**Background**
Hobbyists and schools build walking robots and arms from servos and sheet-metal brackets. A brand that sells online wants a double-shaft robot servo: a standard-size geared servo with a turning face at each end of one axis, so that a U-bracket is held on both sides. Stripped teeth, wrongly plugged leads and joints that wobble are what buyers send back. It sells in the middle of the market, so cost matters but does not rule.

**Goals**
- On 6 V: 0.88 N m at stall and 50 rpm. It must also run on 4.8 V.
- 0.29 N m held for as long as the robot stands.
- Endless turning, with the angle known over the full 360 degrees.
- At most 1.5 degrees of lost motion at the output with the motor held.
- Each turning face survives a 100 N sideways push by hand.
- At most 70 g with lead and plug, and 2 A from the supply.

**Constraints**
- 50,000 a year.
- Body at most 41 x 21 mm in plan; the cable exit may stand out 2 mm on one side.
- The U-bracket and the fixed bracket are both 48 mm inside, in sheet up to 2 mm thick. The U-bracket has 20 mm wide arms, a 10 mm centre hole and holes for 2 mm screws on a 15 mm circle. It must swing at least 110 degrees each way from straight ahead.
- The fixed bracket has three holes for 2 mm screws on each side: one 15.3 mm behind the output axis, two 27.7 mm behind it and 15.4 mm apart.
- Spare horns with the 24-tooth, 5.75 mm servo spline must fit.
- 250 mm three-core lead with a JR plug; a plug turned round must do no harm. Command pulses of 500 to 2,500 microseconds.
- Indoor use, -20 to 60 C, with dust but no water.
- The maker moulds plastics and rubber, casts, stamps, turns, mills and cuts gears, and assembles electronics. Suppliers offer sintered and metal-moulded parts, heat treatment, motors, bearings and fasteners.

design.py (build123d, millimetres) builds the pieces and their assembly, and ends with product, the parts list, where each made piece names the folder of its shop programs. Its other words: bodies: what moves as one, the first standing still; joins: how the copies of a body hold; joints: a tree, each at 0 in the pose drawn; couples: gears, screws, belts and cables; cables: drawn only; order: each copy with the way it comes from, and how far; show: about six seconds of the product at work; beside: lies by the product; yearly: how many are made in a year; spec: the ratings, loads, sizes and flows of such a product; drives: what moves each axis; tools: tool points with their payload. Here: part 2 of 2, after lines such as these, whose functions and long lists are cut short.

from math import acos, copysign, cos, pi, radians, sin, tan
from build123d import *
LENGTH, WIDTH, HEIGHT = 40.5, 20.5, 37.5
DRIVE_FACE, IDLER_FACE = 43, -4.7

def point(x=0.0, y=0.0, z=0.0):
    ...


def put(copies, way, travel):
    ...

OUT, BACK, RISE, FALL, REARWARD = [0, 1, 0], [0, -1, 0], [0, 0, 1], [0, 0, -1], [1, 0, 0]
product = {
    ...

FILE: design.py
    "order": [
        {"group": "first gear", "steps": [{"put": ["First pinion-1"]}, put(["First wheel-1"], BACK, 4)]},
        {"group": "second gear", "steps": [{"put": ["Second wheel-1"]}, put(["Second pinion-1"], OUT, 5)]},
        {"group": "third gear", "steps": [{"put": ["Third pinion-1"]}, put(["Third wheel-1"], OUT, 4)]},
        {"group": "output", "steps": [{"put": ["Output gear-1"]}, put(["Lower bearing inner ring-1", "Lower bearing outer ring-1"], BACK, 6)]},
        {"group": "motor", "steps": [{"put": ["Motor can-1", "Motor rotor-1"]}, put(["Motor pinion-1"], OUT, 4)]},
        {"group": "spindle", "steps": [{"put": ["Magnet spindle-1"]}, put(["Sensor magnet-1"], BACK, 4)]},
        {"group": "top cover", "steps": [
            {"put": ["Top cover-1"]},
            put(["Pin bush-1", "Pin bush-2"], BACK, 16),
            put(["Upper bearing inner ring-1", "Upper bearing outer ring-1"], BACK, 16)]},
        # The case stands deck up, and is lowered on to the motor, which waits in a nest.
        {"put": ["Middle case-1"]},
        put(["@first gear"], RISE, 22),
        put(["Centre pin-1", "Rear pin-1"], OUT, 14),
        put(["@motor"], BACK, 26),
        put(["Motor screw-1", "Motor screw-2"], OUT, 18),
        put(["@output"], OUT, 14),
        put(["@second gear"], OUT, 18),
        put(["@third gear"], OUT, 18),
        put(["@top cover"], OUT, 22),
        put(["Boss screw-1", "Boss screw-2"], OUT, 8),
        put(["Drive horn-1"], OUT, 8),
        put(["Drive horn screw-1"], OUT, 10),
        # It is turned over once, with the top cover tight on its crush ribs, and stands on horn and boss from here on.
        put(["@spindle"], BACK, 32),
        put(["Control board-1"], BACK, 10),  # with the lead soldered in, and the grommet threaded on it
        put(["Board screw-1"], BACK, 8),  # the motor's tags are soldered after this
        put(["Grommet-1"], BACK, 8),
        put(["Bottom cover-1"], BACK, 8),
        put(["Front case screw-1", "Front case screw-2", "Rear case screw-1", "Rear case screw-2"], BACK, 40),
        put(["Idler horn-1"], BACK, 8),
        put(["Idler screw-1"], BACK, 8),
        put(["Lead plug-1"], REARWARD, 8),
    ],
    "show": [
        {"move": {"output": 90, "idler": 90}, "seconds": 1},
        {"move": {"output": -90, "idler": -90}, "seconds": 1.5},
        {"move": {"output": 360, "idler": 360}, "seconds": 2, "steady": True},
        {"move": {"output": 0, "idler": 0}, "seconds": 2},
    ],
    "spec": {"size": [LENGTH, None, None], "grams": 59, "volts": 6, "watts": 11, "loads": [
        {"joint": "output", "newton_metres": 1.04},
        {"on": "Drive horn-1", "newtons": 100, "way": [0, 0, -1], "at": point(0, 0, DRIVE_FACE)},
        {"on": "Idler horn-1", "newtons": 100, "way": [0, 0, -1], "at": point(0, 0, IDLER_FACE)}]},
}
